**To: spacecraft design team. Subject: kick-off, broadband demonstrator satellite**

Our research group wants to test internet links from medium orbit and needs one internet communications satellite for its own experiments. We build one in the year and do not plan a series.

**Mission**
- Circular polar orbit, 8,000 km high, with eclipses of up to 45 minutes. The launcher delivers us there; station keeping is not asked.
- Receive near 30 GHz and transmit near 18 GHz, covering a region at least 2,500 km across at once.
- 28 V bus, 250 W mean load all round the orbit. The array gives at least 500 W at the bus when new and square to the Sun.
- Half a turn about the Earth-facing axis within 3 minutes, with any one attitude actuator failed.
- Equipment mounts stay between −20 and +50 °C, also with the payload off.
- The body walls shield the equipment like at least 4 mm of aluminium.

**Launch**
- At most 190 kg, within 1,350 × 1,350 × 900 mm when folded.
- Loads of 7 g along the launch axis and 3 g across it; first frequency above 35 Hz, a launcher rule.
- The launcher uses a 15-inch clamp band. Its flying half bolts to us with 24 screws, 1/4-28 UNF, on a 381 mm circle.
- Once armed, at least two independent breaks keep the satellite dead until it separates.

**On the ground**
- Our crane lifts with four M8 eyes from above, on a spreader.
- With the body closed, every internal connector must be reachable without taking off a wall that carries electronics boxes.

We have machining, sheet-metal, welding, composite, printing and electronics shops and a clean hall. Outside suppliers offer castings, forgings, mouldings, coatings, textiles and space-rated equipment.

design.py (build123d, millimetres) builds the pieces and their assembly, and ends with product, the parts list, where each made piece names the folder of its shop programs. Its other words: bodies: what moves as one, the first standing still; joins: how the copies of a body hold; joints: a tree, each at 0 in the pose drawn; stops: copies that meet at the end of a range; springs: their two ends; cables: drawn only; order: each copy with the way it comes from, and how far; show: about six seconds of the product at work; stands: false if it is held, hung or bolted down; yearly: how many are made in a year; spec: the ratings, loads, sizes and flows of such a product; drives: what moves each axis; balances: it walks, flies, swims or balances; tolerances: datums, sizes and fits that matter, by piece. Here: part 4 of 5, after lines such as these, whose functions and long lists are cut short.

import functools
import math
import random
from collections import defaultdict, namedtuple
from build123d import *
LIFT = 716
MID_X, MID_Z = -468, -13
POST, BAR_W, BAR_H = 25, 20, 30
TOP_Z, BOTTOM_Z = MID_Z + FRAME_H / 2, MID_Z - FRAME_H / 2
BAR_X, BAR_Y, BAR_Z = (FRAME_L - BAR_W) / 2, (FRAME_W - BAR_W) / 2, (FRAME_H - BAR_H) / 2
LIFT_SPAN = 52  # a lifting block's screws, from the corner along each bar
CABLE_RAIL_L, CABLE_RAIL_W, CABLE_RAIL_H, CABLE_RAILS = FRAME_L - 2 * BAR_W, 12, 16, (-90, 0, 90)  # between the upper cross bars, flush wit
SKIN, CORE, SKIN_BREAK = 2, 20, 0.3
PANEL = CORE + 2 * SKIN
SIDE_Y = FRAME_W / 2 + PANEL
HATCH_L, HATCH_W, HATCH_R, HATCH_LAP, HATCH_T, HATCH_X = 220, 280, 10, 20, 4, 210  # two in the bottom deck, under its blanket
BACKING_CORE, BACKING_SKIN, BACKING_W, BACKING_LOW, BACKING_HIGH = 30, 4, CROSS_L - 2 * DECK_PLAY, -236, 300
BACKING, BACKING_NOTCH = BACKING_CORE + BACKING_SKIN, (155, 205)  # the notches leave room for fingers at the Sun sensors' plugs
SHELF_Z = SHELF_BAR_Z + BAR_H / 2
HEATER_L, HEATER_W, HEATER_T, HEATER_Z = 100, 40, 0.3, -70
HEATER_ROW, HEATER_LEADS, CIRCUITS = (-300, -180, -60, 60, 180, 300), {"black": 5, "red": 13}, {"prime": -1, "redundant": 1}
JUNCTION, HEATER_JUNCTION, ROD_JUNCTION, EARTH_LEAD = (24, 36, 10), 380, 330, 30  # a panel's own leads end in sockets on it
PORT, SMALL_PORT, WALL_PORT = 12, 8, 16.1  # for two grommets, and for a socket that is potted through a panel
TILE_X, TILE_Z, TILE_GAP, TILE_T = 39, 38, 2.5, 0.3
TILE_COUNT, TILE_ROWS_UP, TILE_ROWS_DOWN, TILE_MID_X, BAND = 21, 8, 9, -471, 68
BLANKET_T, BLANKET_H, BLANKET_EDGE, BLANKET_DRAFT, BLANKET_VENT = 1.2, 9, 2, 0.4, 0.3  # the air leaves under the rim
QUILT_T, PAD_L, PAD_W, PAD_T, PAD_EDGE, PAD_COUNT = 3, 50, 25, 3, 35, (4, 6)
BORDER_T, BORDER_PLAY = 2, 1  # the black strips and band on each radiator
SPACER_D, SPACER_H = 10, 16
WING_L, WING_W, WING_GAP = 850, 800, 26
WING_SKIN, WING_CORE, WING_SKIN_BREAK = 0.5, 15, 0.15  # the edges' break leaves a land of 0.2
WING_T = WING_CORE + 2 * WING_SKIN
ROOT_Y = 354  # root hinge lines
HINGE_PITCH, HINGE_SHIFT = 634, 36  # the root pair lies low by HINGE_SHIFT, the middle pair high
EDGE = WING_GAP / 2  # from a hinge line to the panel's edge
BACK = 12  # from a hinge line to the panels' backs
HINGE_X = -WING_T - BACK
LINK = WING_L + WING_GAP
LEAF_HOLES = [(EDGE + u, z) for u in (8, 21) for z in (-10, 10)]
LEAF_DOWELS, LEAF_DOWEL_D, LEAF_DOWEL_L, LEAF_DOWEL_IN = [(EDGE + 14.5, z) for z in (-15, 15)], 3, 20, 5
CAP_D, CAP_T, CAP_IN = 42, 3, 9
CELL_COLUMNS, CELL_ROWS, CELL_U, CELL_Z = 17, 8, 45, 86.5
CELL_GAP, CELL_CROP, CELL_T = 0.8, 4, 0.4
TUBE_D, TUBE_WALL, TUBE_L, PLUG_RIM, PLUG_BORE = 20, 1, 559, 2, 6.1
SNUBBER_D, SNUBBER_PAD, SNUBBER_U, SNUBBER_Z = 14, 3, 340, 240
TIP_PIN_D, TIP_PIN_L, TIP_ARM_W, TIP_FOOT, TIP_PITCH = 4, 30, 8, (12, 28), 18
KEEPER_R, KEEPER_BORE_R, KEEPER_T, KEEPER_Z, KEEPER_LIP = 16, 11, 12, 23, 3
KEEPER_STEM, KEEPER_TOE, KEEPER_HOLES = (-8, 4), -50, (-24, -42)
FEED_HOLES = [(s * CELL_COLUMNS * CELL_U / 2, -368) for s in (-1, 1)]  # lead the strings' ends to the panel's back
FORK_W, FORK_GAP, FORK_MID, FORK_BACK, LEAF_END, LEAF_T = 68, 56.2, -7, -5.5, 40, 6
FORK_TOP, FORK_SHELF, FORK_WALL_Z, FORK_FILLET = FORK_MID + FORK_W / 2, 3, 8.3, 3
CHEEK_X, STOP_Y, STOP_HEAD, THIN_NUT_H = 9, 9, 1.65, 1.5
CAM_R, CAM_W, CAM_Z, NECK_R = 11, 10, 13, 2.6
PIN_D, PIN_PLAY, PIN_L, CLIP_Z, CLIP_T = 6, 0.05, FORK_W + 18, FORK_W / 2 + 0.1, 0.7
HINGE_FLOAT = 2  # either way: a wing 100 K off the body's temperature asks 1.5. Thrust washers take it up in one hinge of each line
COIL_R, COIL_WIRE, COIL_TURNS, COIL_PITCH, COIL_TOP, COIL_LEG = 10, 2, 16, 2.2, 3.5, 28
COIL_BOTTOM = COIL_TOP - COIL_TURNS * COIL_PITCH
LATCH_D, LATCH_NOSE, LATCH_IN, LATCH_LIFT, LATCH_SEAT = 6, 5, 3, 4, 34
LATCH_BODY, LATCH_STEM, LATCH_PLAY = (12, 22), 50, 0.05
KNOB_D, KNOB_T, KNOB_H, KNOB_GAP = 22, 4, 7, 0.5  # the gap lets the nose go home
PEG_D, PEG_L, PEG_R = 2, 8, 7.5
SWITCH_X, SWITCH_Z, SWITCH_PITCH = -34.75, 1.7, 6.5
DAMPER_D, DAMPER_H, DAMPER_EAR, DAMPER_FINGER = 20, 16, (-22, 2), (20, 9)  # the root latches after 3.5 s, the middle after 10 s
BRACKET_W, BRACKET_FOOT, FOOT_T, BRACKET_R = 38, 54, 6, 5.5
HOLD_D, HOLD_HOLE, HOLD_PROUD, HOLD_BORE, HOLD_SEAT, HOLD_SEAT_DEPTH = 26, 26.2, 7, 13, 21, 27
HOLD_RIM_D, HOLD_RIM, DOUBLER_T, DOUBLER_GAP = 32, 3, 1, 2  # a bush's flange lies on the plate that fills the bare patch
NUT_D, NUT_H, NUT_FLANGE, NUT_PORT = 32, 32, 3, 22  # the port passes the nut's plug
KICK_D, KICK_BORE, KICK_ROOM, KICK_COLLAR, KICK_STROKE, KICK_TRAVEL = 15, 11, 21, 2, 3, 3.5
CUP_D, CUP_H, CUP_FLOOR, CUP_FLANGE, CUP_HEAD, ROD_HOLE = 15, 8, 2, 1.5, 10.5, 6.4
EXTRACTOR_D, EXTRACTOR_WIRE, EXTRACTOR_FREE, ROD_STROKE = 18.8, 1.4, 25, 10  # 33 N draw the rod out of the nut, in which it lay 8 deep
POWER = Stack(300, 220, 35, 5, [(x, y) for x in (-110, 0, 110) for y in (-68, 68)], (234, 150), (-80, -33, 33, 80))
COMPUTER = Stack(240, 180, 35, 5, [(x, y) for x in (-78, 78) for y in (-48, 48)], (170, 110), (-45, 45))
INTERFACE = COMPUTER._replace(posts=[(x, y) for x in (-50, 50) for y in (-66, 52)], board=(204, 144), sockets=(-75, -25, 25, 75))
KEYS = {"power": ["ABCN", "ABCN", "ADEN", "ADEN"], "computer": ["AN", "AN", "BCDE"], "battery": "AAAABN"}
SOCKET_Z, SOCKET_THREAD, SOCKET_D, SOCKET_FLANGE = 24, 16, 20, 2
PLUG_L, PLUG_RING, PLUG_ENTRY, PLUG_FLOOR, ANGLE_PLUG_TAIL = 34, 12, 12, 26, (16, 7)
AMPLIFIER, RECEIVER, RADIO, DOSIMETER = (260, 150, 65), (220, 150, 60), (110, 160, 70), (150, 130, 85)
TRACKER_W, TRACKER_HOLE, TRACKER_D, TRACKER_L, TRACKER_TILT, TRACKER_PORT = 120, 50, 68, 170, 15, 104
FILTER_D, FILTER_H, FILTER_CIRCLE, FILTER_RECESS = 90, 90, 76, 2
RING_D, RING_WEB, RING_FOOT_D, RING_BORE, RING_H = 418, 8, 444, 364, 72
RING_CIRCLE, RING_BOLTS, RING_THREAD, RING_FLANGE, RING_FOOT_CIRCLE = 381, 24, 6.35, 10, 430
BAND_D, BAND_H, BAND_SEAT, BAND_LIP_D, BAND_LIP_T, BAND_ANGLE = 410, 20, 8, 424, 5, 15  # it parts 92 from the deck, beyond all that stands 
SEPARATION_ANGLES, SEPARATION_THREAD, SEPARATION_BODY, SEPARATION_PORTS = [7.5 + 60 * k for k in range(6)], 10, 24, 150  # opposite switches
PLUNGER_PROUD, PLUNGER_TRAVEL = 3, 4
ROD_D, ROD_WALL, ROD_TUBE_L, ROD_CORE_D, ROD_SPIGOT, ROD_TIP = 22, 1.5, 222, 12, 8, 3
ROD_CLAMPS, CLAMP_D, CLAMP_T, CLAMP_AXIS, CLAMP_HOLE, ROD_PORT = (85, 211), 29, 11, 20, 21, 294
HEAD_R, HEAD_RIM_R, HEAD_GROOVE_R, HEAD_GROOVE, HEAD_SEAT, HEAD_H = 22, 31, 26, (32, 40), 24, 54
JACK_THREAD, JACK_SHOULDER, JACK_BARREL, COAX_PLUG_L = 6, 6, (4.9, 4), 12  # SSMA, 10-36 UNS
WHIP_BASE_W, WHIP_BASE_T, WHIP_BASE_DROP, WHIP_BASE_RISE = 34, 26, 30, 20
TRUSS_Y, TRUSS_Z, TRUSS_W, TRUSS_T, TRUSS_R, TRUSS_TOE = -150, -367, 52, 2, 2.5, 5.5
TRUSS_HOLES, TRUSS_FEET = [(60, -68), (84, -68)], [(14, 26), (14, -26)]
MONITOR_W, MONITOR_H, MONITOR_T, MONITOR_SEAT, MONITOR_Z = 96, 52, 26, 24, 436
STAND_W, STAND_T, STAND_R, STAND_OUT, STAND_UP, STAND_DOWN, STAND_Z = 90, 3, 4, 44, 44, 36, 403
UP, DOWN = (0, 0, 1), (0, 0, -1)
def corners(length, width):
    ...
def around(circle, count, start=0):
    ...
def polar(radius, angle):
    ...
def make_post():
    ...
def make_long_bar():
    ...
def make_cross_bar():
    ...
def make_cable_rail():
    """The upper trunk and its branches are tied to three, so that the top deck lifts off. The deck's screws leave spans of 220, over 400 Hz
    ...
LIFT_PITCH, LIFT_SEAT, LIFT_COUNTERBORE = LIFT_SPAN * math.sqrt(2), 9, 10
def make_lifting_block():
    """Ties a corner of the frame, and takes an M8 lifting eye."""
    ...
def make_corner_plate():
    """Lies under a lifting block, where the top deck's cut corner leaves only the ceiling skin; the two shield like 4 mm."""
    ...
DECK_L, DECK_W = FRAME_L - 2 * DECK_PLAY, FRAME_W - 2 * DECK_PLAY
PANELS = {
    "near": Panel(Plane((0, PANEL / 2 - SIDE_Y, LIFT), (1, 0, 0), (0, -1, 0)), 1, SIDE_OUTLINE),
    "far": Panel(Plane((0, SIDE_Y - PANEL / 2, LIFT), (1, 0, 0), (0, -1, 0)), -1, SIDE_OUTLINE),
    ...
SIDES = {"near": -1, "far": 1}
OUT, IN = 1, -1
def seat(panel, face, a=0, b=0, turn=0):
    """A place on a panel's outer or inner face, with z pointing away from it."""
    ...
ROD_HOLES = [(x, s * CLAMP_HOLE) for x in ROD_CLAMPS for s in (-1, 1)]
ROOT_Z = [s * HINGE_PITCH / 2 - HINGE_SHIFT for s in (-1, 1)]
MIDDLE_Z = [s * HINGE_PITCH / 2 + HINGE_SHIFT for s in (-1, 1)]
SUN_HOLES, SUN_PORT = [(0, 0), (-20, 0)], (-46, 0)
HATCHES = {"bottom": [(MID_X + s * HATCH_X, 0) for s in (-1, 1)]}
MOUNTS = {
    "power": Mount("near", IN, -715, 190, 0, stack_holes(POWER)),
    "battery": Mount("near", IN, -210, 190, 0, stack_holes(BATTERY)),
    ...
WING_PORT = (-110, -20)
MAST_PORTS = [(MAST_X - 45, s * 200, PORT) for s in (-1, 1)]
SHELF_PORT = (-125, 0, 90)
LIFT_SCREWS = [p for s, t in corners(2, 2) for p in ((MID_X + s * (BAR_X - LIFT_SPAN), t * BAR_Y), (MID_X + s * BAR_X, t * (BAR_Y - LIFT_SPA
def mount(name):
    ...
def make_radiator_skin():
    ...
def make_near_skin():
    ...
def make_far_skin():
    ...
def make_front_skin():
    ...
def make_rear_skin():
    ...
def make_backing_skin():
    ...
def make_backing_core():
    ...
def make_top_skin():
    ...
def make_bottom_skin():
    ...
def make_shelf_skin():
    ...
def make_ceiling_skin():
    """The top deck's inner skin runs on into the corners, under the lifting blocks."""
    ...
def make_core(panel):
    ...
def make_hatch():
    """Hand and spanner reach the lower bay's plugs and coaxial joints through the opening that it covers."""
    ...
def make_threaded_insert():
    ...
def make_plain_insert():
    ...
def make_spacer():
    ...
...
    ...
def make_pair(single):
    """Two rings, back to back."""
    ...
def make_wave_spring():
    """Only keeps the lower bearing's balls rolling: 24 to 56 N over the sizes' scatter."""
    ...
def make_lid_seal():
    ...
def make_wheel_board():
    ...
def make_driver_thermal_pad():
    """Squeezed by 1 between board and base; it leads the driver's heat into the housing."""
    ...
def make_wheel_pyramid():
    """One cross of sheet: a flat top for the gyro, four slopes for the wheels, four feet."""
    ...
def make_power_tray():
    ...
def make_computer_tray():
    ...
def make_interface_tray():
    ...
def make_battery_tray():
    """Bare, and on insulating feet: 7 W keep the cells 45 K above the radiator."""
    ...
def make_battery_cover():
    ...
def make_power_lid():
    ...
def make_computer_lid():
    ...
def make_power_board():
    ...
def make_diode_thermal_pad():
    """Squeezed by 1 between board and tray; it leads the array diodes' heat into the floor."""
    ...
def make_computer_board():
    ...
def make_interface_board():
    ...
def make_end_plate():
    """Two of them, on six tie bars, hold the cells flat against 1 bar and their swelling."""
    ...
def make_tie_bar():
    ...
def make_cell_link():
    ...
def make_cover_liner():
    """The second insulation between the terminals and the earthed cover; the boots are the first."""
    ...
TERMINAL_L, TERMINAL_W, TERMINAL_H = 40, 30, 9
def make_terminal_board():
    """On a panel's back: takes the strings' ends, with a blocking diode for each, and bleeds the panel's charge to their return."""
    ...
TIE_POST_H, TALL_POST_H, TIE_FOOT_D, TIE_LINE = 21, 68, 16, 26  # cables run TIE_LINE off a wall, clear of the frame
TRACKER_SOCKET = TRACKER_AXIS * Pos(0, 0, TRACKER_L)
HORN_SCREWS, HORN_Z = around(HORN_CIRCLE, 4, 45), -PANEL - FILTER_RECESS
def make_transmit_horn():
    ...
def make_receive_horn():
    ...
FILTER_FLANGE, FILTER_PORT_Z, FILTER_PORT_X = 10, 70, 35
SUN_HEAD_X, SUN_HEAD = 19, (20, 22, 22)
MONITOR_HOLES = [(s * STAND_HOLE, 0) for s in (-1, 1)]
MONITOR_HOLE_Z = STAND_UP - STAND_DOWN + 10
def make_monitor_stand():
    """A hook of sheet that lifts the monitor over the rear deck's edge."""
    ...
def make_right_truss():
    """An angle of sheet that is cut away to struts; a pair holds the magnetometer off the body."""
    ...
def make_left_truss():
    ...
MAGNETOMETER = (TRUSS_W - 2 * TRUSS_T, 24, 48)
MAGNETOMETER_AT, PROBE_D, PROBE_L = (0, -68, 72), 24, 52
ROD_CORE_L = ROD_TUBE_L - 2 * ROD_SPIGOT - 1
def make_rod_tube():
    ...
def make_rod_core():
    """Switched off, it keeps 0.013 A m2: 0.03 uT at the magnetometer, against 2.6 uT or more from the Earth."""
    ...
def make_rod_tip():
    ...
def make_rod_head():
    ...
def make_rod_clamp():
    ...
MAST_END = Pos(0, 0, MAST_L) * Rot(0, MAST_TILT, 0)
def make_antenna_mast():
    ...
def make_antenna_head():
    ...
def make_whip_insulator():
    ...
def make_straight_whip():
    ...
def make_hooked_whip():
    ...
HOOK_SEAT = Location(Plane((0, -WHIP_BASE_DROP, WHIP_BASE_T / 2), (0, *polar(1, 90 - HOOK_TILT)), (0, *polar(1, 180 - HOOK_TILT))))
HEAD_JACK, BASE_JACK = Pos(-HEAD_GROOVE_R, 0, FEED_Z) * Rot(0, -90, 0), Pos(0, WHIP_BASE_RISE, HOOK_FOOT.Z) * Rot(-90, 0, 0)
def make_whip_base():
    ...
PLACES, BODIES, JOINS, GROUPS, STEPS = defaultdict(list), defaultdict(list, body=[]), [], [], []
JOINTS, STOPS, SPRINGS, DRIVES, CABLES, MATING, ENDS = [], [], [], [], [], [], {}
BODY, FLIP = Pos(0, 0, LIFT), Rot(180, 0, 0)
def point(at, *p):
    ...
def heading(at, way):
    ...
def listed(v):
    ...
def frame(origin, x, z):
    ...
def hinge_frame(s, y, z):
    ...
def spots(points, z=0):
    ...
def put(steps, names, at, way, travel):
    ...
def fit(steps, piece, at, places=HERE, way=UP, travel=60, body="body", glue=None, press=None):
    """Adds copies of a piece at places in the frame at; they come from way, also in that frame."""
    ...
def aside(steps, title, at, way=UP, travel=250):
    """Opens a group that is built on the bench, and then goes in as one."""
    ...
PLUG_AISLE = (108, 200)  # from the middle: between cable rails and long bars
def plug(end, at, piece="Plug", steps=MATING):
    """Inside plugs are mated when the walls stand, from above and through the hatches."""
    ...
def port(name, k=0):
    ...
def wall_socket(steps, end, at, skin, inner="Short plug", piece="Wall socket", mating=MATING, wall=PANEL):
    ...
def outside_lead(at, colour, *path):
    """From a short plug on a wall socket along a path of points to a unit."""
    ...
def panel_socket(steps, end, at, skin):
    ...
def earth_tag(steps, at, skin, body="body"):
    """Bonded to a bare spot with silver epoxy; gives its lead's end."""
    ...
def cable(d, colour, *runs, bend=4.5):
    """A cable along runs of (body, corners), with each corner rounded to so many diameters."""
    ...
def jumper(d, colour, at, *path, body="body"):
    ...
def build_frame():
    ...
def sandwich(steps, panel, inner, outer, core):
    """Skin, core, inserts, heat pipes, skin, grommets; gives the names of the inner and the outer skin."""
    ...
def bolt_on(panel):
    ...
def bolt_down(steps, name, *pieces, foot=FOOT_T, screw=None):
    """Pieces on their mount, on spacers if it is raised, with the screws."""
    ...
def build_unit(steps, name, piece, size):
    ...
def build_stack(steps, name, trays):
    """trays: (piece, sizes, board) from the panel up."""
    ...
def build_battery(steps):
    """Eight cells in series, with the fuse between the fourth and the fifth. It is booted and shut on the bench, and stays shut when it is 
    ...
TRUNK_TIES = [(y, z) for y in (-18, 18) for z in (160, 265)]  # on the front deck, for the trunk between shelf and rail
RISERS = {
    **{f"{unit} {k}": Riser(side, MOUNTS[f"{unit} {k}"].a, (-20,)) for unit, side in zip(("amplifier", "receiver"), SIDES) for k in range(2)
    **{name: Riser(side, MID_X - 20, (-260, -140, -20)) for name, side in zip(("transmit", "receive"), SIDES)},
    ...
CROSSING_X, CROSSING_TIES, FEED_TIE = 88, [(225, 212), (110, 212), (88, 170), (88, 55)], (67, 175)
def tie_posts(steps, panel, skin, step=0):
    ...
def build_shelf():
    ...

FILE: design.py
def build_rod(steps, name, skin=None):
    at = mount(name)
    fit(steps, "Spacer", at, spots(ROD_HOLES), travel=25)
    group, along = aside(steps, name, at, travel=50), at * Pos(ROD_TIP, 0, SPACER_H + CLAMP_AXIS) * Rot(0, 90, 0)
    tube = fit(group, "Rod tube", along)
    coil = fit(group, "Rod coil", along * Pos(0, 0, ROD_SPIGOT + 0.5), travel=240, glue=tube)
    fit(group, "Rod core", along * Pos(0, 0, ROD_SPIGOT + 0.5), travel=240, glue=coil)
    for x in ROD_CLAMPS:
        fit(group, "Rod clamp", along * Pos(0, 0, x - ROD_TIP) * Rot(0, 0, 90), travel=160, glue=tube)
    fit(group, "Rod tip", along, way=DOWN, travel=20, glue=tube)
    fit(group, "Rod head", along * Pos(0, 0, ROD_TUBE_L), travel=20, glue=tube)
    fit(steps, "Panel screw", at, spots(ROD_HOLES, SPACER_H + FOOT_T))
    end, splice = ROD_SPIGOT + 0.5 + ROD_CORE_L, ROD_TUBE_L + 30
    for s, colour in ((-1, "black"), (1, "red")):
        jumper(1, colour, along, (0, 7 * s, end), (0, 7 * s, end + 3), (0, s, end + 6), (0, s, splice - 6), (0, 0.6 * s, splice))
    if MOUNTS[name].face == IN:
        panel_socket(steps, name, at * Pos(ROD_JUNCTION, 0), skin)
        high, low = SPACER_H + CLAMP_AXIS, JUNCTION[2] / 2
        jumper(3, "white", at, (ROD_TIP + splice, 0, high), (ROD_PORT, 0, high), (ROD_PORT, 0, low), (ROD_JUNCTION - JUNCTION[0] / 2, 0, low))
    else:
        outside_lead(port(name), "white", point(along, 0, 0, ROD_PORT - ROD_TIP), point(along, 0, 0, splice))


def build_whip(title, whip, at, base, jack, socket):
    cone = fit(STEPS, "Whip insulator", at, travel=20, glue=base)
    fit(STEPS, whip, at, travel=45, glue=cone)
    fit(STEPS, jack, socket, travel=50)
    ENDS[title] = socket * Pos(0, 0, JACK_SHOULDER)
    fit(STEPS, "Coax plug", ENDS[title], travel=10)


def build_blanket(panel, skin):
    at = blanket_seat(panel)
    pads = fit(STEPS, "Blanket pad", at, spots(pad_places(panel)), travel=10, glue=skin)
    group = aside(STEPS, panel + " blanket", at, travel=70)
    quilt = fit(group, panel.capitalize() + " quilt", at * Pos(0, 0, PAD_T))
    JOINS.extend([[quilt, pad, "glue"] for pad in pads] + [[fit(group, panel.capitalize() + " blanket", at * Pos(0, 0, BLANKET_VENT), travel=20), quilt, "sew"]])


def build_separation():
    """Ring and switches go on as one; then the flying half of the clamp band."""
    at = mount("ring")
    group = aside(STEPS, "separation ring", at)
    fit(group, "Separation ring", at)
    for k, angle in enumerate(SEPARATION_ANGLES):
        switch, name = at * Pos(*polar(RING_CIRCLE / 2, angle), RING_H - RING_FLANGE), f"separation {k + 1}"
        pair = [fit(None, "Separation plunger", switch, body=name + " plunger"), fit(None, "Separation switch", switch)]
        put(group, pair, switch, DOWN, 40)
        JOINTS.append({"name": name, "type": "slide", "on": "body", "moves": name + " plunger", "at": listed(switch.position), "axis": listed(heading(switch, DOWN)), "range": [0, PLUNGER_TRAVEL]})
        STOPS.extend({"joint": name, "at": end, "between": pair} for end in (0, PLUNGER_TRAVEL))
        outside_lead(port("ring", k), "orange", point(port("ring", k), 0, 0, 26), *[point(switch, 0, 0, z) for z in (26 + RING_FLANGE - RING_H, -SEPARATION_BODY)])
    fit(STEPS, "Foot screw", at, spots(MOUNTS["ring"].holes, FOOT_T), travel=90)
    fit(STEPS, "Clamp band flange", at * Pos(0, 0, RING_H), travel=40)
    fit(STEPS, "Ring screw", at, spots(around(RING_CIRCLE, RING_BOLTS), RING_H + BAND_SEAT), travel=35)


def build_decks():
    """Gives the outer skins."""
    steps = aside(STEPS, "bottom deck", BODY, DOWN, 120)
    inner, bottom = sandwich(steps, "bottom", "Bottom skin", "Bottom skin", "Bottom core")
    for piece, ties in (("Tie post", CROSSING_TIES), ("Tall tie post", [FEED_TIE])):
        fit(steps, piece, seat("bottom", IN, MID_X), spots([p for x, y in ties for p in corners(2 * x, 2 * y)]), travel=25, glue=inner)
    for name in ("transmit", "receive"):
        at = mount(name)
        group = aside(steps, name + " feed", at, travel=90)
        fit(group, name.capitalize() + " filter", at)
        fit(group, name.capitalize() + " horn", at * Pos(0, 0, -PANEL) * FLIP, travel=10)
        fit(group, "Horn screw", at, spots(HORN_SCREWS, FILTER_FLANGE), travel=110)
        fit(steps, "Filter screw", at, spots(MOUNTS[name].holes, FILTER_FLANGE), travel=30)
        plug(name, at * Pos(0, 0, FILTER_H))
    for name in ("sun 2", "sun 3"):
        wall_socket(steps, name, port(name), bottom)
    bolt_on("bottom")

    steps = aside(STEPS, "front deck", BODY, (1, 0, 0), 120)
    inner, front = sandwich(steps, "front", "Front skin", "Front skin", "Front core")
    tie_posts(steps, "front", inner)
    fit(steps, "Tall tie post", seat("front", IN), spots(TRUNK_TIES), travel=25, glue=inner)
    build_unit(steps, "dosimeter", "Dosimeter", DOSIMETER)
    build_rod(steps, "rod z", inner)
    wall_socket(steps, "magnetometer", port("truss"), front, "Plug")
    bolt_on("front")

    steps = aside(STEPS, "rear deck", BODY, (-1, 0, 0), 240)
    inner, rear = sandwich(steps, "rear", "Rear skin", "Rear skin", "Rear core")
    at = seat("rear", IN)
    core = fit(steps, "Backing core", at, glue=inner)
    backing = fit(steps, "Backing skin", at * Pos(0, 0, BACKING_CORE), glue=core)
    tie_posts(steps, "rear", inner)
    tie_posts(steps, "rear", backing, BACKING)
    for k in range(2):
        at = bolt_down(steps, f"tracker {k}", "Star tracker")
        plug(f"tracker {k}", at * TRACKER_SOCKET)
        camera = at * TRACKER_SOCKET * Pos(0, 0, -20)
        fit(steps, "Tie base", frame(camera.position + (0, 0, TRACKER_D / 2), heading(camera, UP), UP), travel=10, glue=f"Star tracker-{k + 1}")
    for name in ("sun 0", "sun 1", "monitor"):
        wall_socket(steps, name, port(name), rear)
    for k in range(len(SEPARATION_ANGLES)):
        wall_socket(steps, f"separation {k + 1}", port("ring", k), rear, piece="Long wall socket", wall=PANEL + BACKING)
    wall_socket(steps, "arming", port("arming"), rear, "Plug B", "Arming socket")
    wall_socket(steps, "ground", port("arming", 1), rear, "Plug")
    bolt_on("rear")
    build_separation()
    return {"front": front, "rear": rear, "bottom": bottom}


def build_hold_down_post(steps, side):
    """Four screws free post and nut; the nut then draws its plug out through the radiator, to be reset on the bench."""
    at, name = mount(side + " hold"), side + " kick sleeve"
    nut = fit(steps, "Release nut", at)
    spring = fit(steps, "Kick spring", at * Pos(0, 0, NUT_H), travel=20)
    sleeve = fit(steps, "Kick sleeve", at, travel=20, body=name)
    post = fit(steps, "Hold-down post", at)
    fit(steps, "Post screw", at, spots(MOUNTS[side + " hold"].holes, NUT_FLANGE + FOOT_T), travel=80)
    plug(side + " nut", at * NUT_SOCKET)
    JOINTS.append({"name": name, "type": "slide", "on": "body", "moves": name, "at": listed(point(at, 0, 0, KICK_STOP)), "axis": listed(heading(at, DOWN)), "range": [0, KICK_TRAVEL]})
    STOPS.extend([{"joint": name, "at": 0, "between": [sleeve, post]}, {"joint": name, "at": KICK_TRAVEL, "between": [sleeve, nut]}])
    SPRINGS.append({"copy": spring, "from": ["body", listed(point(at, 0, 0, NUT_H))], "to": [name, listed(point(at, 0, 0, NUT_H + KICK_SPRING_L))]})
    return post


def build_heaters(steps, side, skin):
    """Wired and tested with the panel flat: each circuit ends in a socket of its own, and the panel's earth in the prime one."""
    row = seat(side, IN, MID_X, HEATER_Z) * Rot(0, 0, 90 - 90 * SIDES[side])
    fit(steps, "Film heater", row, [Pos(x, 0) for x in HEATER_ROW], travel=10, glue=skin)
    for circuit, end in CIRCUITS.items():
        panel_socket(steps, f"{side} {circuit}", row * Pos(end * HEATER_JUNCTION, 0), skin)
        pads = [*[x + s * (HEATER_L / 2 - 4) for x in HEATER_ROW for s in (-1, 1)][1:], HEATER_JUNCTION - JUNCTION[0] / 2]
        for colour, y in HEATER_LEADS.items():
            for gap in zip(pads[::2], pads[1::2]):
                jumper(2, colour, row, *[(end * x, end * y, HEATER_T + 1) for x in gap])
    tag = earth_tag(steps, row * Pos(CIRCUITS["prime"] * HEATER_JUNCTION, JUNCTION[1] / 2 + EARTH_LEAD), skin)
    jumper(3, "green", tag, (0, 0, 1.5), (0, -EARTH_LEAD, 1.5))


def build_sides():
    """Gives the hold-down posts."""
    posts = {}
    for side, s in SIDES.items():
        steps = aside(STEPS, side + " radiator", BODY, (0, s, 0), 160)
        inner, outer = sandwich(steps, side, side.capitalize() + " skin", "Radiator skin", side.capitalize() + " core")
        build_heaters(steps, side, inner)
        tie_posts(steps, side, inner)
        if side == "near":
            build_stack(steps, "power", [("Power tray", POWER, "Power board")] * len(KEYS["power"]))
            build_battery(steps)
        else:
            build_stack(steps, "computer", [*[("Computer tray", COMPUTER, "Computer board")] * 2, ("Interface tray", INTERFACE, "Interface board")])
        for k in range(2):
            for name, piece, size in [("amplifier", "Power amplifier", AMPLIFIER)] if side == "near" else [("receiver", "Receiver", RECEIVER), ("radio", "Command radio", RADIO)]:
                build_unit(steps, f"{name} {k}", piece, size)
        rows = [t * (BAND / 2 + (k + 0.5) * TILE_Z) for t, count in ((1, TILE_ROWS_UP), (-1, TILE_ROWS_DOWN)) for k in range(count)]
        fit(steps, "Mirror tile row", seat(side, OUT, TILE_MID_X), [Pos(0, z) for z in rows], travel=10, glue=outer)
        fit(steps, "Tip keeper", hinge_frame(s, ROOT_Y, KEEPER_Z), way=(1, 0, 0), travel=20)
        fit(steps, "Foot screw", mount(side + " keeper"), spots(MOUNTS[side + " keeper"].holes, FOOT_T), travel=90)
        fit(steps, "Border blanket", PANELS[side].plane.location * Pos(0, 0, -s * (PANEL + BORDER_T) / 2 - BORDER_T / 2), way=(0, 0, -s), travel=90, glue=outer)
        wall_socket(steps, side + " wing", seat(side, OUT, *WING_PORT), outer, "Plug")
        posts[side] = build_hold_down_post(steps, side)
        bolt_on(side)
    return posts


def build_outside(skins):
    """The body is cabled and shut; what comes after is plugged in from outside."""
    STEPS.extend(MATING)
    for k in range(len(HATCHES["bottom"])):
        bolt_down(STEPS, f"hatch {k}", "Hatch", foot=HATCH_T, screw="Hatch screw")
    steps = aside(STEPS, "top deck", BODY, travel=60)
    _, top = sandwich(steps, "top", "Ceiling skin", "Top skin", "Top core")
    for name in ("rod x", "rod y"):
        wall_socket(steps, name, port(name), top, mating=steps)
    bolt_on("top")
    deck = BODY * Pos(0, 0, TOP_Z + SKIN)
    fit(STEPS, "Corner plate", deck, [Pos(MID_X + s * DECK_L / 2, t * DECK_W / 2) * Rot(0, 0, math.degrees(math.atan2(t, s)) - 45) for s, t in corners(2, 2)])
    fit(STEPS, "Lifting block", deck * Pos(0, 0, SKIN), [Pos(MID_X + s * (BAR_X - LIFT_SPAN / 2), t * (BAR_Y - LIFT_SPAN / 2)) * Rot(0, 0, -45 * s * t) for s, t in corners(2, 2)])
    fit(STEPS, "Block screw", deck, spots(LIFT_SCREWS, SKIN + LIFT_SEAT))
    for panel, skin in {**skins, "top": top}.items():
        build_blanket(panel, skin)
    for name in ("rod x", "rod y"):
        build_rod(STEPS, name)
    at, y = port("truss"), MAGNETOMETER_AT[1] + MAGNETOMETER[1] / 2
    outside_lead(at, "white", *[point(at, *p) for p in ((0, 0, SPACER_H + 56), (0, y, SPACER_H + 56))])
    at = bolt_down(STEPS, "truss", "Left truss", "Right truss", foot=TRUSS_T)
    sensor = [fit(None, "Magnetometer case", at), fit(None, "Magnetometer probe", at * Pos(*MAGNETOMETER_AT) * Pos(0, -MAGNETOMETER[1] / 2) * Rot(90, 0, 0))]
    put(STEPS, sensor, at, UP, 70)
    for s in (-1, 1):
        fit(STEPS, "Terminal screw", at, [Pos(s * TRUSS_W / 2, y, z) * Rot(0, 90 * s, 0) for z, y in TRUSS_HOLES], (s, 0, 0), 20)
    at = bolt_down(STEPS, "hook", "Whip base", foot=WHIP_BASE_T, screw="Whip base screw")
    build_whip("hook", "Hooked whip", at * HOOK_SEAT, "Whip base-1", "Base jack", at * BASE_JACK)
    for side in SIDES:
        at = mount(side + " mast")
        mast = at * Pos(0, 0, -PANEL) * FLIP
        fit(STEPS, "Antenna mast", mast)
        fit(STEPS, "Panel screw", at, spots(MOUNTS[side + " mast"].holes))
        end = mast * MAST_END
        head = fit(STEPS, "Antenna head", end)
        fit(STEPS, "Panel screw", end * Pos(0, 0, HEAD_SEAT), travel=80)
        build_whip(side + " mast", "Straight whip", end * Pos(0, 0, HEAD_H), head, "Head jack", end * HEAD_JACK)
    for k, piece in enumerate(["Sun sensor"] * 2 + ["Front Sun sensor"] * 2):
        at = bolt_down(STEPS, f"sun {k}", piece)
        outside_lead(port(f"sun {k}"), "white", *[point(at, x, 0, SUN_HEAD[2] - 7) for x in (SUN_PORT[0], SUN_HEAD_X - SUN_HEAD[0] / 2)])
    at = mount("monitor")
    fit(STEPS, "Spacer", at, spots(MONITOR_HOLES), travel=25)
    group, at = aside(STEPS, "monitor stand", at, travel=60), at * Pos(0, 0, SPACER_H)
    stand = fit(group, "Monitor stand", at)
    fit(group, "Clinch nut", at, [Pos(x, MONITOR_HOLE_Z, STAND_OUT - STAND_T) * FLIP for x, _ in MONITOR_HOLES], DOWN, 10, press=stand)
    fit(STEPS, "Panel screw", at, spots(MONITOR_HOLES, STAND_T), travel=90)
    fit(STEPS, "Radiation monitor", at * Pos(0, MONITOR_Z - STAND_Z, STAND_OUT))
    fit(STEPS, "Monitor screw", at, [Pos(x, MONITOR_HOLE_Z, STAND_OUT + MONITOR_SEAT) for x, _ in MONITOR_HOLES])
    y, z = MOUNTS["monitor"].ports[0][1], STAND_OUT + MONITOR_T / 2
    outside_lead(port("monitor"), "white", point(at, 0, y, z), point(at, 0, MONITOR_Z - MONITOR_H / 2 - STAND_Z, z))


def build_hinge(steps, title, at, fixed, moving, spring, damped, upper, way):
    """One hinge, built and wound up on the bench. Each line has a switch in its upper hinge, and one hinge that is damped and located; the other floats."""
    group, latch, outward = aside(steps, title, at, way, 80), title + " latch", (1, 0, 0)
    fork = fit(group, "Hinge fork", at, body=fixed)
    cheek = at * Pos(CHEEK_X, STOP_Y, CHEEK_Z) * Rot(0, 90, 0)
    fit(group, "Lock nut", cheek * Rot(0, 0, 90), travel=15, body=fixed)
    stop = fit(group, "Stop screw", cheek * Pos(0, 0, EDGE - STOP_HEAD - CHEEK_X), travel=15, body=fixed)  # set so that the nose wedges the leaf against it
    bore = at * Pos(0, 0, CAM_Z) * Rot(0, -90, 0)
    small = fit(group, "Latch spring", bore * Pos(0, 0, LATCH_BODY[1]), way=DOWN, body=fixed)
    pin = fit(group, "Latch pin", bore, way=DOWN, travel=70, body=latch)
    seated = bore * Pos(0, 0, LEAF_END + KNOB_GAP)
    knob = fit(group, "Latch knob", seated, travel=15, body=latch)
    fit(group, "Knob peg", seated * Pos(PEG_R, 0, KNOB_T - PEG_L), travel=15, body=latch, press=knob)
    fit(group, "Lock nut", seated * Pos(0, 0, KNOB_H), travel=15, body=latch)
    if upper:
        switch = at * frame((SWITCH_X, FORK_SHELF - 5.8, SWITCH_Z), DOWN, (0, 1, 0))
        put(group, [fit(None, piece, switch, body=fixed) for piece in ("Switch case", "Switch plunger")], switch, DOWN, 20)
        fit(group, "Switch screw", switch, [Pos(s * SWITCH_PITCH / 2, 0) * FLIP for s in (-1, 1)], DOWN, 20, fixed)
    wound = aside(group, title + " spring", at, outward, 50)
    coil = fit(wound, spring, at, body=fixed)
    drum = fit(wound, "Spring drum", at * Pos(0, 0, FORK_MID + 0.1 - FORK_GAP / 2), travel=50, body=fixed)
    leaf = aside(group, title + " leaf", at, outward, 50)
    tongue = fit(leaf, "Hinge tongue", at, body=moving)
    for s in (-1, 1):
        fit(leaf, "Flanged bush", at * Pos(0, 0, CAM_Z + s * CAM_W / 2) * Rot(90 - 90 * s, 0, 0), travel=40, body=moving, press=tongue)
    if damped:
        fit(group, "Thrust washer", at, [Pos(0, 0, CAM_Z - HINGE_FLOAT / 2 + s * (CAM_W / 2 + 1 + HINGE_FLOAT / 2)) for s in (-1, 1)], (0, -1, 0), 25, fixed)
    fit(group, "Hinge pin", at * Pos(0, 0, FORK_MID), travel=90, body=fixed, press=drum)
    fit(group, "E-clip", at * Pos(0, 0, FORK_MID), [Pos(0, 0, z) for z in (CLIP_Z, -CLIP_Z - CLIP_T)], (-1, 0, 0), 15, fixed)
    damper = []
    if damped:
        face = at * Pos(0, 0, FORK_TOP)
        put(damper, [fit(None, "Damper case", face, body=fixed), fit(None, "Damper arm", face, body=moving, glue=tongue)], at, UP, 30)
        fit(damper, "Damper screw", face * Pos(*DAMPER_EAR, 3), travel=30, body=fixed)
    JOINTS.append({"name": latch, "type": "turn-slide", "on": fixed, "moves": latch, "at": listed(bore.position), "axis": listed(heading(bore, UP)),
                   "range": {"slide": [0, LATCH_LIFT], "turn": [0, 90]}, "after": {latch + ".slide": LATCH_LIFT}})
    STOPS.extend([{"joint": latch + ".slide", "at": 0, "between": [pin, tongue]}, {"joint": latch + ".slide", "at": LATCH_LIFT, "between": [pin, fork]}])
    SPRINGS.append({"copy": small, "from": [fixed, listed(point(bore, 0, 0, LATCH_SEAT))], "to": [latch, listed(point(bore, 0, 0, LATCH_BODY[1]))]})
    SPRINGS.append({"copy": coil, "from": [fixed, listed(point(at, -COIL_LEG, COIL_R, COIL_TOP))], "to": [moving, listed(point(at, COIL_LEG, COIL_R, COIL_BOTTOM))]})
    return {"latch": latch + ".slide", "stop": [stop, tongue], "hold": [pin, tongue], "at": at, "leaves": {-1: fork, 1: tongue}, "damper": damper}


def screw_leaf(steps, hinge, side, body, capped=True):
    """Two dowels, driven through the end bar or bracket, set the leaf; four screws hold it."""
    face = hinge["at"] * frame((0, BACK + WING_T, 0), (side, 0, 0), (0, 1, 0))
    fit(steps, "Leaf dowel", face, spots(LEAF_DOWELS, -WING_T - LEAF_DOWEL_IN), travel=25, body=body, press=hinge["leaves"][side])
    if capped:
        fit(steps, "Hinge cap", face * Pos(EDGE + CAP_IN, 0), travel=15, body=body)
    fit(steps, "Cap screw" if capped else "Bracket screw", face, spots(LEAF_HOLES, CAP_T * capped), travel=30, body=body)


TERMINAL_U, INNER_TERMINAL_Z, OUTER_TERMINAL_Z = 250, 120, -300  # toward the middle hinge
TAG_LEAD = 70  # from a panel's earth tag to its terminal board
CROSSING_Z, CLIP_U = (-336, -392), 330  # where the cable joins and leaves the middle line, and the clips beside each line


def wire_strings(body, at, rows, u, z):
    """Plus and minus leads run down the cell field's ends, through the panel, and along its back to the terminal board at u, z."""
    behind = -WING_T - 1
    for t, (end, hole) in zip((-1, 1), FEED_HOLES):
        cable(2, "white", (body, [at(*p) for p in (
            (end, rows[-1], 1), (end, rows[0] - 20, 1), (end, hole + 20, 4.5), (end, hole, 4.5), (end, hole, behind - 5.5), (end - 20 * t, hole, behind - 5.5),
            (end - 50 * t, hole, behind), (u + 50 * t, hole, behind), (u + 50 * t, z, behind), (u + t * TERMINAL_L / 2, z, behind))]))
    for row in [row for row in rows if abs(row) < CELL_Z]:
        over = [(-CELL_U / 2 - 8, CELL_T), (-CELL_U / 2 - 1, DOUBLER_T), (CELL_U / 2 + 1, DOUBLER_T), (CELL_U / 2 + 8, CELL_T)]
        cable(1, "white", (body, [at(a, row, x + 0.5) for a, x in over]))  # joins the half strings across the doubler

def build_solar_panel(steps, s, outer, body):
    """Gives the panel's bush."""
    y, end = s * (ROOT_Y + LINK * (outer + 0.5)), -s if outer else s
    at = frame((-WING_T / 2, y, LIFT), (0, end, 0), (end, 0, 0)) * Pos(0, 0, -WING_CORE / 2)
    front, back = frame((0, y, LIFT), (0, s, 0), (1, 0, 0)), frame((-WING_T, y, LIFT), (0, s, 0), (-1, 0, 0))
    piece = "Outer wing skin" if outer else "Inner wing skin"
    first = fit(steps, piece, at * Pos(0, 0, -WING_SKIN), body=body)
    fit(steps, "End bar", at, [Rot(0, 0, a) for a in (0, 180)], travel=20, body=body, glue=first)
    fit(steps, "Side rail", at, [Pos(0, t * (WING_W - WING_CORE) / 2, WING_CORE / 2) for t in (-1, 1)], travel=20, body=body, glue=first)
    core = fit(steps, "Wing core", at, travel=20, body=body, glue=first)
    hard_point = fit(steps, "Core ring", at, travel=20, body=body, glue=first)
    second = fit(steps, piece, at * Pos(0, 0, WING_CORE), travel=20, body=body, glue=core)
    back_skin, front_skin = (first, second)[::end]
    fit(steps, "Doubler", front, travel=10, body=body, glue=front_skin)
    bush = fit(steps, "Cone bush" if outer else "Hold-down bush", front, travel=40, body=body, glue=hard_point)
    fit(steps, "Bush nut", back, travel=25, body=body)
    rows = [(k - (CELL_ROWS - 1) / 2) * CELL_Z for k in range(CELL_ROWS)]
    fit(steps, "Cell string", front, [Pos(0, z) for z in rows if abs(z) > CELL_Z], travel=10, body=body, glue=front_skin)
    fit(steps, "Half string", front, [Pos(t * (CELL_COLUMNS + 1) / 4 * CELL_U, z) for z in rows if abs(z) < CELL_Z for t in (-1, 1)], travel=10, body=body, glue=front_skin)
    u, z = (-TERMINAL_U, OUTER_TERMINAL_Z) if outer else (TERMINAL_U, INNER_TERMINAL_Z)
    fit(steps, "Terminal board", back * Pos(u, -s * z), travel=15, body=body, glue=back_skin)
    tag = earth_tag(steps, back * Pos(u - TAG_LEAD - TERMINAL_L / 2, -s * (z + 10)), back_skin, body)
    jumper(1.5, "green", tag, (0, 0, 0.75), (TAG_LEAD, 0, 0.75), body=body)
    fit(steps, "Wing grommet", back, [Pos(a, -s * b) for a, b in FEED_HOLES], travel=20, body=body, glue=core)
    clips = [(-CLIP_U, CROSSING_Z[1])] if outer else [(-CLIP_U, z), (0, z), (CLIP_U, CROSSING_Z[0])]
    fit(steps, "Cable clip", back, [Pos(a, -s * b) for a, b in clips], travel=15, body=body, glue=back_skin)
    wire_strings(body, lambda a, b, x: Vector(x, y + s * a, LIFT + b), rows, u, z - 10)
    if outer:
        tip = back * Pos(LINK / 2, 0)
        group = aside(steps, body + " tip", tip, travel=20)
        arm = fit(group, "Tip arm", tip, body=body)
        fit(group, "Tip pin", Pos(point(tip, 0, 0, TIP_ARM_W / 2)) * Pos(0, 0, -TIP_ARM_W / 2), travel=20, body=body, press=arm)
        fit(steps, "Tip screw", back, [Pos(-a, b, TIP_ARM_W) for a, b in TIP_HOLES], travel=25, body=body)
        return bush
    for place in spots(corners(2 * SNUBBER_U, 2 * SNUBBER_Z)):
        post = fit(steps, "Snubber post", back * place, travel=30, body=body, glue=back_skin)
        fit(steps, "Snubber pad", back * place * Pos(0, 0, SNUBBER_H) * FLIP, way=DOWN, travel=10, body=body, glue=post)
    build_hold_down_rod(steps, front * Pos(0, 0, HOLD_PROUD), bush, body)
    return bush


def build_hold_down_rod(steps, face, bush, body):
    """A key pushes the rod in and screws it into the release nut; when that lets go, the spring draws it back."""
    floor, name = face * Pos(0, 0, -HOLD_SEAT_DEPTH), body.split()[0] + " hold-down rod"
    washer = fit(steps, "Ball washer", floor, travel=30, body=body)
    spring = fit(steps, "Extractor spring", floor, travel=30, body=body)
    cup = fit(steps, "Rod cup", floor * Pos(0, 0, CUP_Z), travel=20, body=name)
    rod = fit(steps, "Hold-down rod", floor * Pos(0, 0, CUP_Z + CUP_FLOOR), travel=80, body=name)
    group = aside(steps, body + " catcher", face, travel=15)
    catcher = fit(group, "Rod catcher", face, body=body, glue=bush)
    pad = fit(group, "Crush pad", face * Pos(0, 0, CRUSH_Z), way=DOWN, travel=15, body=body, glue=catcher)
    JOINTS.append({"name": name, "type": "slide", "on": body, "moves": name, "at": listed(face.position), "axis": listed(heading(face, DOWN)), "range": [0, ROD_STROKE]})
    STOPS.extend([{"joint": name, "at": 0, "between": [rod, pad]}, {"joint": name, "at": ROD_STROKE, "between": [cup, washer]}])
    SPRINGS.append({"copy": spring, "from": [body, listed(floor.position)], "to": [name, listed(point(floor, 0, 0, EXTRACTOR_L))]})


def build_wing(side, s, post):
    inner, outer, behind = side + " inner panel", side + " outer panel", (0, -1, 0)
    root, middle = ([hinge_frame(s, y, z) for z in heights] for y, heights in ((ROOT_Y, ROOT_Z), (ROOT_Y + LINK, MIDDLE_Z)))
    for k, at in enumerate(root):
        fit(STEPS, "Root bracket", at, way=(1, 0, 0))
        fit(STEPS, "Foot screw", mount(f"{side} root {k}"), spots(MOUNTS[f"{side} root {k}"].holes, FOOT_T), travel=90)

    wing = aside(STEPS, side + " wing", root[0], (1, 0, 0), 120)
    inner_bush = build_solar_panel(wing, s, 0, inner)
    roots, middles = [], []
    for k, at in enumerate(root):
        roots.append(build_hinge(wing, f"{side} root {k + 1}", at, "body", inner, "Root spring", s * (2 * k - 1) > 0, k, behind))
        screw_leaf(wing, roots[k], 1, inner)
    for k, at in enumerate(middle):
        middles.append(build_hinge(wing, f"{side} middle {k + 1}", at, inner, outer, "Middle spring", s * (2 * k - 1) < 0, k, (0, 0, -s) if k else behind))
        screw_leaf(wing, middles[k], -1, inner)
        if not k:
            line = BODY * Pos(HINGE_X, s * (ROOT_Y + LINK), HINGE_SHIFT - s * FORK_MID)
            group = aside(wing, side + " tube", line, travel=40)
            tube = fit(group, "Hinge tube", line, body=inner)
            for turn in (0, 180):
                fit(group, "Tube plug", line * Rot(turn, 0, 0) * Pos(0, 0, TUBE_L / 2), travel=20, body=inner, glue=tube)
    outer_bush = build_solar_panel(aside(wing, outer, BODY, (1, 0, 0), 60), s, 1, outer)
    for hinge in middles:
        screw_leaf(wing, hinge, 1, outer)
    for hinge in roots:
        screw_leaf(STEPS, hinge, -1, "body", capped=False)
    # The brackets' feet are tightened last, with all four ends of the root pins in the vees of a straightedge; only then do the dampers go on.
    STEPS.extend(step for hinge in roots + middles for step in hinge["damper"])

    lifted = {hinge["latch"]: LATCH_LIFT for hinge in middles}
    lines = [("root", "body", inner, root, 90, roots, [outer_bush, post], {**lifted, side + " middle": 180, side + " kick sleeve": KICK_STROKE, **{hinge["latch"]: LATCH_LIFT for hinge in roots}}),
             ("middle", inner, outer, middle, 180, middles, [inner_bush, outer_bush], lifted)]
    for name, on, moves, frames, fold, hinges, folded, after in lines:
        name = f"{side} {name}"
        JOINTS.append({"name": name, "type": "hinge", "on": on, "moves": moves, "at": listed(frames[0].position), "axis": [0, 0, s], "range": [0, fold],
                       "after": after, "holds_by": hinges[0]["hold"]})
        STOPS.extend([{"joint": name, "at": 0, "between": hinges[0]["stop"]}, {"joint": name, "at": fold, "between": folded}])
    wire_wing(side, s, inner, outer, root[1], middle[1])


def wire_wing(side, s, inner, outer, root, middle):
    """The cables cross each hinge line along its axis, so that they only twist."""
    def path(*points):
        return [Vector(x, s * y, LIFT + z) for x, y, z in points]

    line, back, low = ROOT_Y + LINK, -WING_T - TERMINAL_H / 2, SIDE_Y + SOCKET_FLANGE + ANGLE_PLUG_TAIL[1]
    (near_y, near_z), (far_y, far_z) = (line - LINK / 2 + TERMINAL_U, INNER_TERMINAL_Z), (line + LINK / 2 - TERMINAL_U, OUTER_TERMINAL_Z)
    (x, z), (joins, leaves) = WING_PORT, CROSSING_Z
    fit(STEPS, "Wing plug", frame((x, s * (SIDE_Y + SOCKET_FLANGE), LIFT + z), (1, 0, 0), (0, s, 0)), travel=15)
    cable(5, "grey", ("body", path((x + ANGLE_PLUG_TAIL[0], low, z), (HINGE_X, low, z), (HINGE_X, ROOT_Y, z), (HINGE_X, ROOT_Y, z + 30))),
          (inner, path((HINGE_X, ROOT_Y, near_z - 22), (HINGE_X, ROOT_Y, near_z), (back, ROOT_Y + 80, near_z), (back, near_y - TERMINAL_L / 2, near_z))), bend=3.2)
    cable(4, "grey", (inner, path((back, near_y, near_z - TERMINAL_W / 2), (back, near_y, joins), (back, line - 70, joins), (HINGE_X, line, joins), (HINGE_X, line, joins - 14))),
          (outer, path((HINGE_X, line, leaves + 14), (HINGE_X, line, leaves), (back, line + 70, leaves), (back, far_y, leaves), (back, far_y, far_z - TERMINAL_W / 2))))
    terminals = [(SWITCH_X + 3.5, 0, SWITCH_Z - 5.4), (SWITCH_X + 3.5, 0, -12)]
    beside, lying = HINGE_X + KEEPER_STEM[1] + 3, SIDE_Y + BORDER_T + 1
    down = path((HINGE_X, SIDE_Y + 18, ROOT_Z[1] - 40), (beside, lying, ROOT_Z[1] - 70), (beside, lying, z + 15), (HINGE_X, SIDE_Y + 26, z))
    cable(1.5, "black", ("body", [*[point(root, *p) for p in (*terminals, (SIDE_Y + 18 - ROOT_Y, 0, -12))], *down]))
    drop = point(middle, near_y - line, back - HINGE_X, -12)
    cable(1.5, "grey", (inner, [*[point(middle, *p) for p in (*terminals, (-70, 0, -12))], drop, *path((back, near_y, near_z + TERMINAL_W / 2))]))


LANE, UPPER_TRUNK, LOWER_TRUNK = 5, TOP_Z - CABLE_RAIL_H - 3, SHELF_Z - 9
LANES = 8
KNEE = 43  # a lead rises so far before it turns back to its wall; a release nut's drops so far, as slack for drawing it out
SERVICE_LOOP = 200  # lets the top deck be held open while its plugs are mated
ATTITUDE = {
    "a": ("wheel 1", "gyro", "sun 0", "rod x"),
    "b": ("wheel 2", "tracker 0", "sun 2", "monitor", "rod y"),
    "c": ("wheel 3", "tracker 1", "sun 3", "rod z"),
    "d": ("wheel 4", "magnetometer", "sun 1", "dosimeter"),
}
RUNS = [
    *[(5, "red", f"battery {letter}", f"power {k} a") for k, letter in enumerate("abcd")],
    (5, "red", "arming", "battery e"),
    *[(3, "orange", end, "battery f") for end in ("ground", "separation 3", "separation 6")],
    *[(3, "orange", "battery f", end) for end in ("power 2 c", "power 3 c", "power 2 d")],
    *[(5, "grey", f"{side} wing", f"power {k} a") for k, side in enumerate(SIDES)],
    *[(3, "orange", end, "power 2 d") for end in ("separation 1", "separation 2", "arming", "power 0 d", "power 1 d")],
    *[(3, "orange", end, "power 3 d") for end in ("separation 4", "separation 5", "arming", "power 0 d", "power 1 d")],
    *[(4, "red", f"{unit} {k}", f"power {k} b") for unit in ("amplifier", "receiver", "radio") for k in range(2)],
    *[(4, "white", f"computer {k} a", f"power {k} c") for k in range(2)],
    *[(3, "white", f"computer {k} b", f"power {1 - k} d") for k in range(2)],
    *[(3, "white", end, "computer 0 b") for end in ("ground", "computer 1 b")],
    *[(4, "red", f"computer 2 {letter}", f"power {k % 2} c") for k, letter in enumerate(ATTITUDE)],
    *[(4 if "wheel" in end else 3, "white", end, f"computer 2 {letter}") for letter, ends in ATTITUDE.items() for end in ends],
    *[(3, "orange", f"{side} {load}", f"power {k} {letter}") for k, circuit in enumerate(CIRCUITS, 2) for side, letter in zip(SIDES, "bc") for load in ("nut", circuit)],
    *[(2, "orange", f"{unit} {k}", name) for unit, name in (("amplifier", "transmit"), ("receiver", "receive")) for k in range(2)],
]


def on_riser(end, z, beside=0):
    return point(seat(RISERS[end].panel, IN, RISERS[end].a + beside, z), 0, 0, RISERS[end].step + TIE_LINE)


def lead(end, run, y, level):
    """From a cable's place in its plug, beside the others, to its lane in a trunk."""
    (at, straight), sharing = ENDS[end], [other for other in RUNS if end in other]
    at *= Pos(*polar((PLUG_ENTRY - run[0]) / 2 * (len(sharing) > 1), 360 * sharing.index(run) / len(sharing)))
    first, last, way = at.position, point(at, 0, 0, straight), heading(at, UP)
    foot = on_riser(end, RISERS[end].ties[0] - 12) + first - ENDS[end][0].position if end in RISERS else last
    if math.hypot(foot.X - last.X, foot.Y - last.Y) > 1:
        path, last = [first, last, *[last + (0, 0, KNEE)] * (way.Z < 0.99), foot], foot
    elif "nut" in end:
        low = last - Vector(0, 0, KNEE)
        path, last = [first, last, low, low + way * 8 * run[0]], low + way * 8 * run[0]
    elif way.Z > 0.99:
        path = [first]
    elif way.Z < -0.99:
        x = first.X + math.copysign(SERVICE_LOOP, MID_X - first.X)
        return [first, Vector(first.X, first.Y, level), Vector(x, y + math.copysign(60, first.Y), level), Vector(x, y, level)]
    elif level - last.Z < 8 * run[0]:
        return [first, last, Vector(last.X + 40 * way.X, y, level)]
    else:
        path = [first, last]
    under = min(level, LIFT + TOP_Z - BAR_H - run[0]) if abs(last.Y) > PLUG_AISLE[1] else level
    return [*path, Vector(last.X, last.Y, under), *[Vector(last.X, y, level)] * (abs(last.Y - y) > 8 * run[0])]


def build_harness():
    """Trunks hang under the cable rails and under the shelf; the shelf's port joins them, and passes their plugs. Every run has a plug at each end."""
    laid = defaultdict(int)
    for run in RUNS:
        d, colour, *ends = run
        trunks, lanes = [UPPER_TRUNK if ENDS[end][0].position.Z > LIFT + SHELF_Z else LOWER_TRUNK for end in ends], {}
        for trunk in set(trunks):
            line = 0 if LOWER_TRUNK in trunks else math.copysign(CABLE_RAILS[-1], ENDS[ends[1]][0].position.Y)
            layer, lane = divmod(laid[trunk, line], LANES)
            lanes[trunk] = line + (lane - (LANES - 1) / 2) * LANE, LIFT + trunk - layer * LANE
            laid[trunk, line] += 1
        a, b = (lead(end, run, *lanes[trunk]) for end, trunk in zip(ends, trunks))
        if len(lanes) > 1:
            x, y = SHELF_PORT[0] + LIFT + LOWER_TRUNK - lanes[LOWER_TRUNK][1], lanes[LOWER_TRUNK][0]
            a, b = ([p for p in side if p is side[0] or math.hypot(p.X - x, p.Y - y) > 8 * d] for side in (a, b))
            a += [Vector(x, y, lanes[trunk][1]) for trunk in trunks]
        elif abs(a[-1].X - b[-1].X) < 8 * d and len(a) == len(b) == 3:
            a, b = a[:2], b[:2]
        while (a[-1] - b[-1]).length < 8 * d and len(a + b) > 4 or (a[-1] - a[-2]).length < 7 * d and len(a) > 2:
            max(a, b, key=len).pop()
        cable(d, colour, ("body", b + a[::-1]))

    floor = LIFT + BOTTOM_Z + FILTER_PORT_Z
    for k, s in enumerate((-1, 1)):
        amplifier, receiver = (sorted((ENDS[f"{unit} {k}", t] for t in (-1, 1)), key=lambda p: s * p.X) for unit in ("amplifier", "receiver"))
        for jack, name in ((amplifier[0], "transmit"), (receiver[0], "receive")):
            x, y = MID_X + s * FEED_TIE[0], MOUNTS[name].b
            cable(3.6, "blue", ("body", [jack, Vector(jack.X, jack.Y, floor), Vector(x, jack.Y, floor), Vector(x, y, floor), Vector(MID_X + s * FILTER_PORT_X, y, floor)]))
        a, b, x = amplifier[1], receiver[1], MID_X + s * CROSSING_X
        cable(3.6, "blue", ("body", [a, *[Vector(*p, LIFT + BOTTOM_Z + TIE_POST_H + 2) for p in ((a.X, a.Y), (x, a.Y), (x, b.Y), (b.X, b.Y))], b]))
    under = LOWER_TRUNK - 5 * LANE
    for k, (side, (x, y, _)) in enumerate(zip(SIDES, MAST_PORTS)):
        top, low = (on_riser(f"sun {k + 2}", z, -4) for z in (under, BOTTOM_Z + 50))
        coax(ENDS[f"radio {k}", -1], 8 * k - 8, ENDS[side + " mast"], top, low, Vector(x, y, low.Z), Vector(x, y, LIFT + BOTTOM_Z - 90))
    low, entry = on_riser("hook", RISERS["hook"].ties[0] - 30), point(port("hook"), 0, 0, -PANEL - 2 * TIE_LINE)
    coax(ENDS["radio 1", 1], 8, ENDS["hook"], on_riser("hook", under), low, entry)


def coax(start, y, plug, *onward):
    """From a command radio over the shelf, down its port and out through a grommet to the plug on a whip's jack."""
    x, level = SHELF_PORT[0] - 28, LIFT + SHELF_Z + PANEL + 10
    tail = [point(plug, 0, 0, COAX_PLUG_L + run) for run in (14, 0)]
    cable(2.5, "black", ("body", [start, Vector(start.X, start.Y, level), Vector(x, y, level), Vector(x, y, onward[0].Z), *onward, *tail]), bend=3.2)


def copies(piece, shape):
    return [place * shape for place in PLACES[piece]]


if __name__ == "__main__":
    build_frame()
    build_shelf()
    deck_skins = build_decks()
    hold_down_posts = build_sides()
    build_outside(deck_skins)
    for side, s in SIDES.items():
        build_wing(side, s, hold_down_posts[side])
    for k, piece in enumerate(("Arming plug", "Socket cap")):
        fit(STEPS, piece, port("arming", k) * Pos(0, 0, SOCKET_FLANGE), travel=20)
    build_harness()
    assembly = Compound(children=[
        *copies("Post", make_post()),  # Post
        *copies("Long bar", make_long_bar()),  # Long bar
        *copies("Cross bar", make_cross_bar()),  # Cross bar
        *copies("Cable rail", make_cable_rail()),  # Cable rail
        *copies("Lifting block", make_lifting_block()),  # Lifting block
        *copies("Corner plate", make_corner_plate()),  # Corner plate
        *copies("Radiator skin", make_radiator_skin()),  # Radiator skin
        *copies("Near skin", make_near_skin()),  # Near skin
        *copies("Far skin", make_far_skin()),  # Far skin
        *copies("Front skin", make_front_skin()),  # Front skin
        *copies("Rear skin", make_rear_skin()),  # Rear skin
        *copies("Backing skin", make_backing_skin()),  # Backing skin
        *copies("Top skin", make_top_skin()),  # Top skin
        *copies("Ceiling skin", make_ceiling_skin()),  # Ceiling skin
        *copies("Bottom skin", make_bottom_skin()),  # Bottom skin
        *copies("Shelf skin", make_shelf_skin()),  # Shelf skin
        *copies("Hatch", make_hatch()),  # Hatch
        *copies("Threaded insert", make_threaded_insert()),  # Threaded insert
        *copies("Plain insert", make_plain_insert()),  # Plain insert
        *copies("Spacer", make_spacer()),  # Spacer
        *copies("Separation ring", make_separation_ring()),  # Separation ring
        *copies("Front blanket", make_front_blanket()),  # Front blanket
        *copies("Rear blanket", make_rear_blanket()),  # Rear blanket
        *copies("Top blanket", make_top_blanket()),  # Top blanket
        *copies("Bottom blanket", make_bottom_blanket()),  # Bottom blanket
        *copies("Border blanket", make_border_blanket()),  # Border blanket
        *copies("Inner wing skin", make_inner_wing_skin()),  # Inner wing skin
        *copies("Outer wing skin", make_outer_wing_skin()),  # Outer wing skin
        *copies("End bar", make_end_bar()),  # End bar
        *copies("Side rail", make_side_rail()),  # Side rail
        *copies("Hinge cap", make_hinge_cap()),  # Hinge cap
        *copies("Tip arm", make_tip_arm()),  # Tip arm
        *copies("Tip keeper", make_tip_keeper()),  # Tip keeper
        *copies("Snubber post", make_snubber_post()),  # Snubber post
        *copies("Hinge fork", make_hinge_fork()),  # Hinge fork
        *copies("Hinge tongue", make_hinge_tongue()),  # Hinge tongue
        *copies("Hinge pin", make_hinge_pin()),  # Hinge pin
        *copies("Spring drum", make_spring_drum()),  # Spring drum
        *copies("Thrust washer", make_thrust_washer()),  # Thrust washer
        *copies("Root spring", make_root_spring()),  # Root spring
        *copies("Middle spring", make_middle_spring()),  # Middle spring
        *copies("Latch pin", make_latch_pin()),  # Latch pin
        *copies("Latch knob", make_latch_knob()),  # Latch knob
        *copies("Latch spring", make_latch_spring()),  # Latch spring
        *copies("Root bracket", make_root_bracket()),  # Root bracket
        *copies("Hinge tube", make_hinge_tube()),  # Hinge tube
        *copies("Tube plug", make_tube_plug()),  # Tube plug
        *copies("Hold-down bush", make_hold_down_bush()),  # Hold-down bush
        *copies("Cone bush", make_cone_bush()),  # Cone bush
        *copies("Bush nut", make_bush_nut()),  # Bush nut
        *copies("Core ring", make_core_ring()),  # Core ring
        *copies("Doubler", make_doubler()),  # Doubler
        *copies("Rod catcher", make_rod_catcher()),  # Rod catcher
        *copies("Rod cup", make_rod_cup()),  # Rod cup
        *copies("Extractor spring", make_extractor_spring()),  # Extractor spring
        *copies("Hold-down post", make_hold_down_post()),  # Hold-down post
        *copies("Kick sleeve", make_kick_sleeve()),  # Kick sleeve
        *copies("Kick spring", make_kick_spring()),  # Kick spring
        *copies("Wheel base", make_wheel_base()),  # Wheel base
        *copies("Wheel lid", make_wheel_lid()),  # Wheel lid
        *copies("Bearing cover", make_bearing_cover()),  # Bearing cover
        *copies("Wheel shaft", make_wheel_shaft()),  # Wheel shaft
        *copies("Shaft cap", make_shaft_cap()),  # Shaft cap
        *copies("Flywheel", make_flywheel()),  # Flywheel
        *copies("Wheel board", make_wheel_board()),  # Wheel board
        *copies("Wheel pyramid", make_wheel_pyramid()),  # Wheel pyramid
        *copies("Power tray", make_power_tray()),  # Power tray
        *copies("Power lid", make_power_lid()),  # Power lid
        *copies("Power board", make_power_board()),  # Power board
        *copies("Computer tray", make_computer_tray()),  # Computer tray
        *copies("Computer lid", make_computer_lid()),  # Computer lid
        *copies("Computer board", make_computer_board()),  # Computer board
        *copies("Interface board", make_interface_board()),  # Interface board
        *copies("Interface tray", make_interface_tray()),  # Interface tray
        *copies("Battery tray", make_battery_tray()),  # Battery tray
        *copies("Battery cover", make_battery_cover()),  # Battery cover
        *copies("Cover liner", make_cover_liner()),  # Cover liner
        *copies("End plate", make_end_plate()),  # End plate
        *copies("Tie bar", make_tie_bar()),  # Tie bar
        *copies("Cell link", make_cell_link()),  # Cell link
        *copies("Transmit horn", make_transmit_horn()),  # Transmit horn
        *copies("Receive horn", make_receive_horn()),  # Receive horn
        *copies("Monitor stand", make_monitor_stand()),  # Monitor stand
        *copies("Left truss", make_left_truss()),  # Left truss
        *copies("Right truss", make_right_truss()),  # Right truss
        *copies("Rod tube", make_rod_tube()),  # Rod tube
        *copies("Rod core", make_rod_core()),  # Rod core
        *copies("Rod tip", make_rod_tip()),  # Rod tip
        *copies("Rod head", make_rod_head()),  # Rod head
        *copies("Rod clamp", make_rod_clamp()),  # Rod clamp
        *copies("Antenna mast", make_antenna_mast()),  # Antenna mast
        *copies("Antenna head", make_antenna_head()),  # Antenna head
        *copies("Whip insulator", make_whip_insulator()),  # Whip insulator
        *copies("Straight whip", make_straight_whip()),  # Straight whip
        *copies("Hooked whip", make_hooked_whip()),  # Hooked whip
        *copies("Whip base", make_whip_base()),  # Whip base
        *copies("Near core", make_core("near")),  # Near core
        *copies("Far core", make_core("far")),  # Far core
        *copies("Front core", make_core("front")),  # Front core
        *copies("Rear core", make_core("rear")),  # Rear core
        *copies("Backing core", make_backing_core()),  # Backing core
        *copies("Top core", make_core("top")),  # Top core
        *copies("Bottom core", make_core("bottom")),  # Bottom core
        *copies("Shelf core", make_core("shelf")),  # Shelf core
        *copies("Wing core", make_wing_core()),  # Wing core
        *copies("Front quilt", make_quilt("front")),  # Front quilt
        *copies("Rear quilt", make_quilt("rear")),  # Rear quilt
        *copies("Top quilt", make_quilt("top")),  # Top quilt
        *copies("Bottom quilt", make_quilt("bottom")),  # Bottom quilt
        *copies("Blanket pad", make_blanket_pad()),  # Blanket pad
        *copies("Heat pipe", make_heat_pipe()),  # Heat pipe
        *copies("Film heater", make_film_heater()),  # Film heater
        *copies("Grommet", make_grommet(PORT)),  # Grommet
        *copies("Wing grommet", make_grommet(SMALL_PORT, WING_T)),  # Wing grommet
        *copies("Shelf grommet", make_grommet(SHELF_PORT[2])),  # Shelf grommet
        *copies("Terminal board", make_terminal_board()),  # Terminal board
        *copies("Snubber pad", make_snubber_pad()),  # Snubber pad
        *copies("Flanged bush", make_flanged_bush()),  # Flanged bush
        *copies("Switch case", make_switch_case()),  # Switch case
        *copies("Switch plunger", make_switch_plunger()),  # Switch plunger
        *copies("Damper case", make_damper_case()),  # Damper case
        *copies("Damper arm", make_damper_arm()),  # Damper arm
        *copies("Ball washer", make_ball_washer()),  # Ball washer
        *copies("Crush pad", make_crush_pad()),  # Crush pad
        *copies("Release nut", make_release_nut()),  # Release nut
        *copies("Motor stator", make_motor_stator()),  # Motor stator
        *copies("Motor rotor", make_motor_rotor()),  # Motor rotor
        *copies("Wave spring", make_wave_spring()),  # Wave spring
        *copies("Pair inner rings", make_pair(make_bearing_inner())),  # Pair inner rings
        *copies("Pair outer rings", make_pair(make_bearing_outer())),  # Pair outer rings
        *copies("Lid seal", make_lid_seal()),  # Lid seal
        *copies("Cover seal", make_cover_seal()),  # Cover seal
        *copies("Driver thermal pad", make_driver_thermal_pad()),  # Driver thermal pad
        *copies("Diode thermal pad", make_diode_thermal_pad()),  # Diode thermal pad
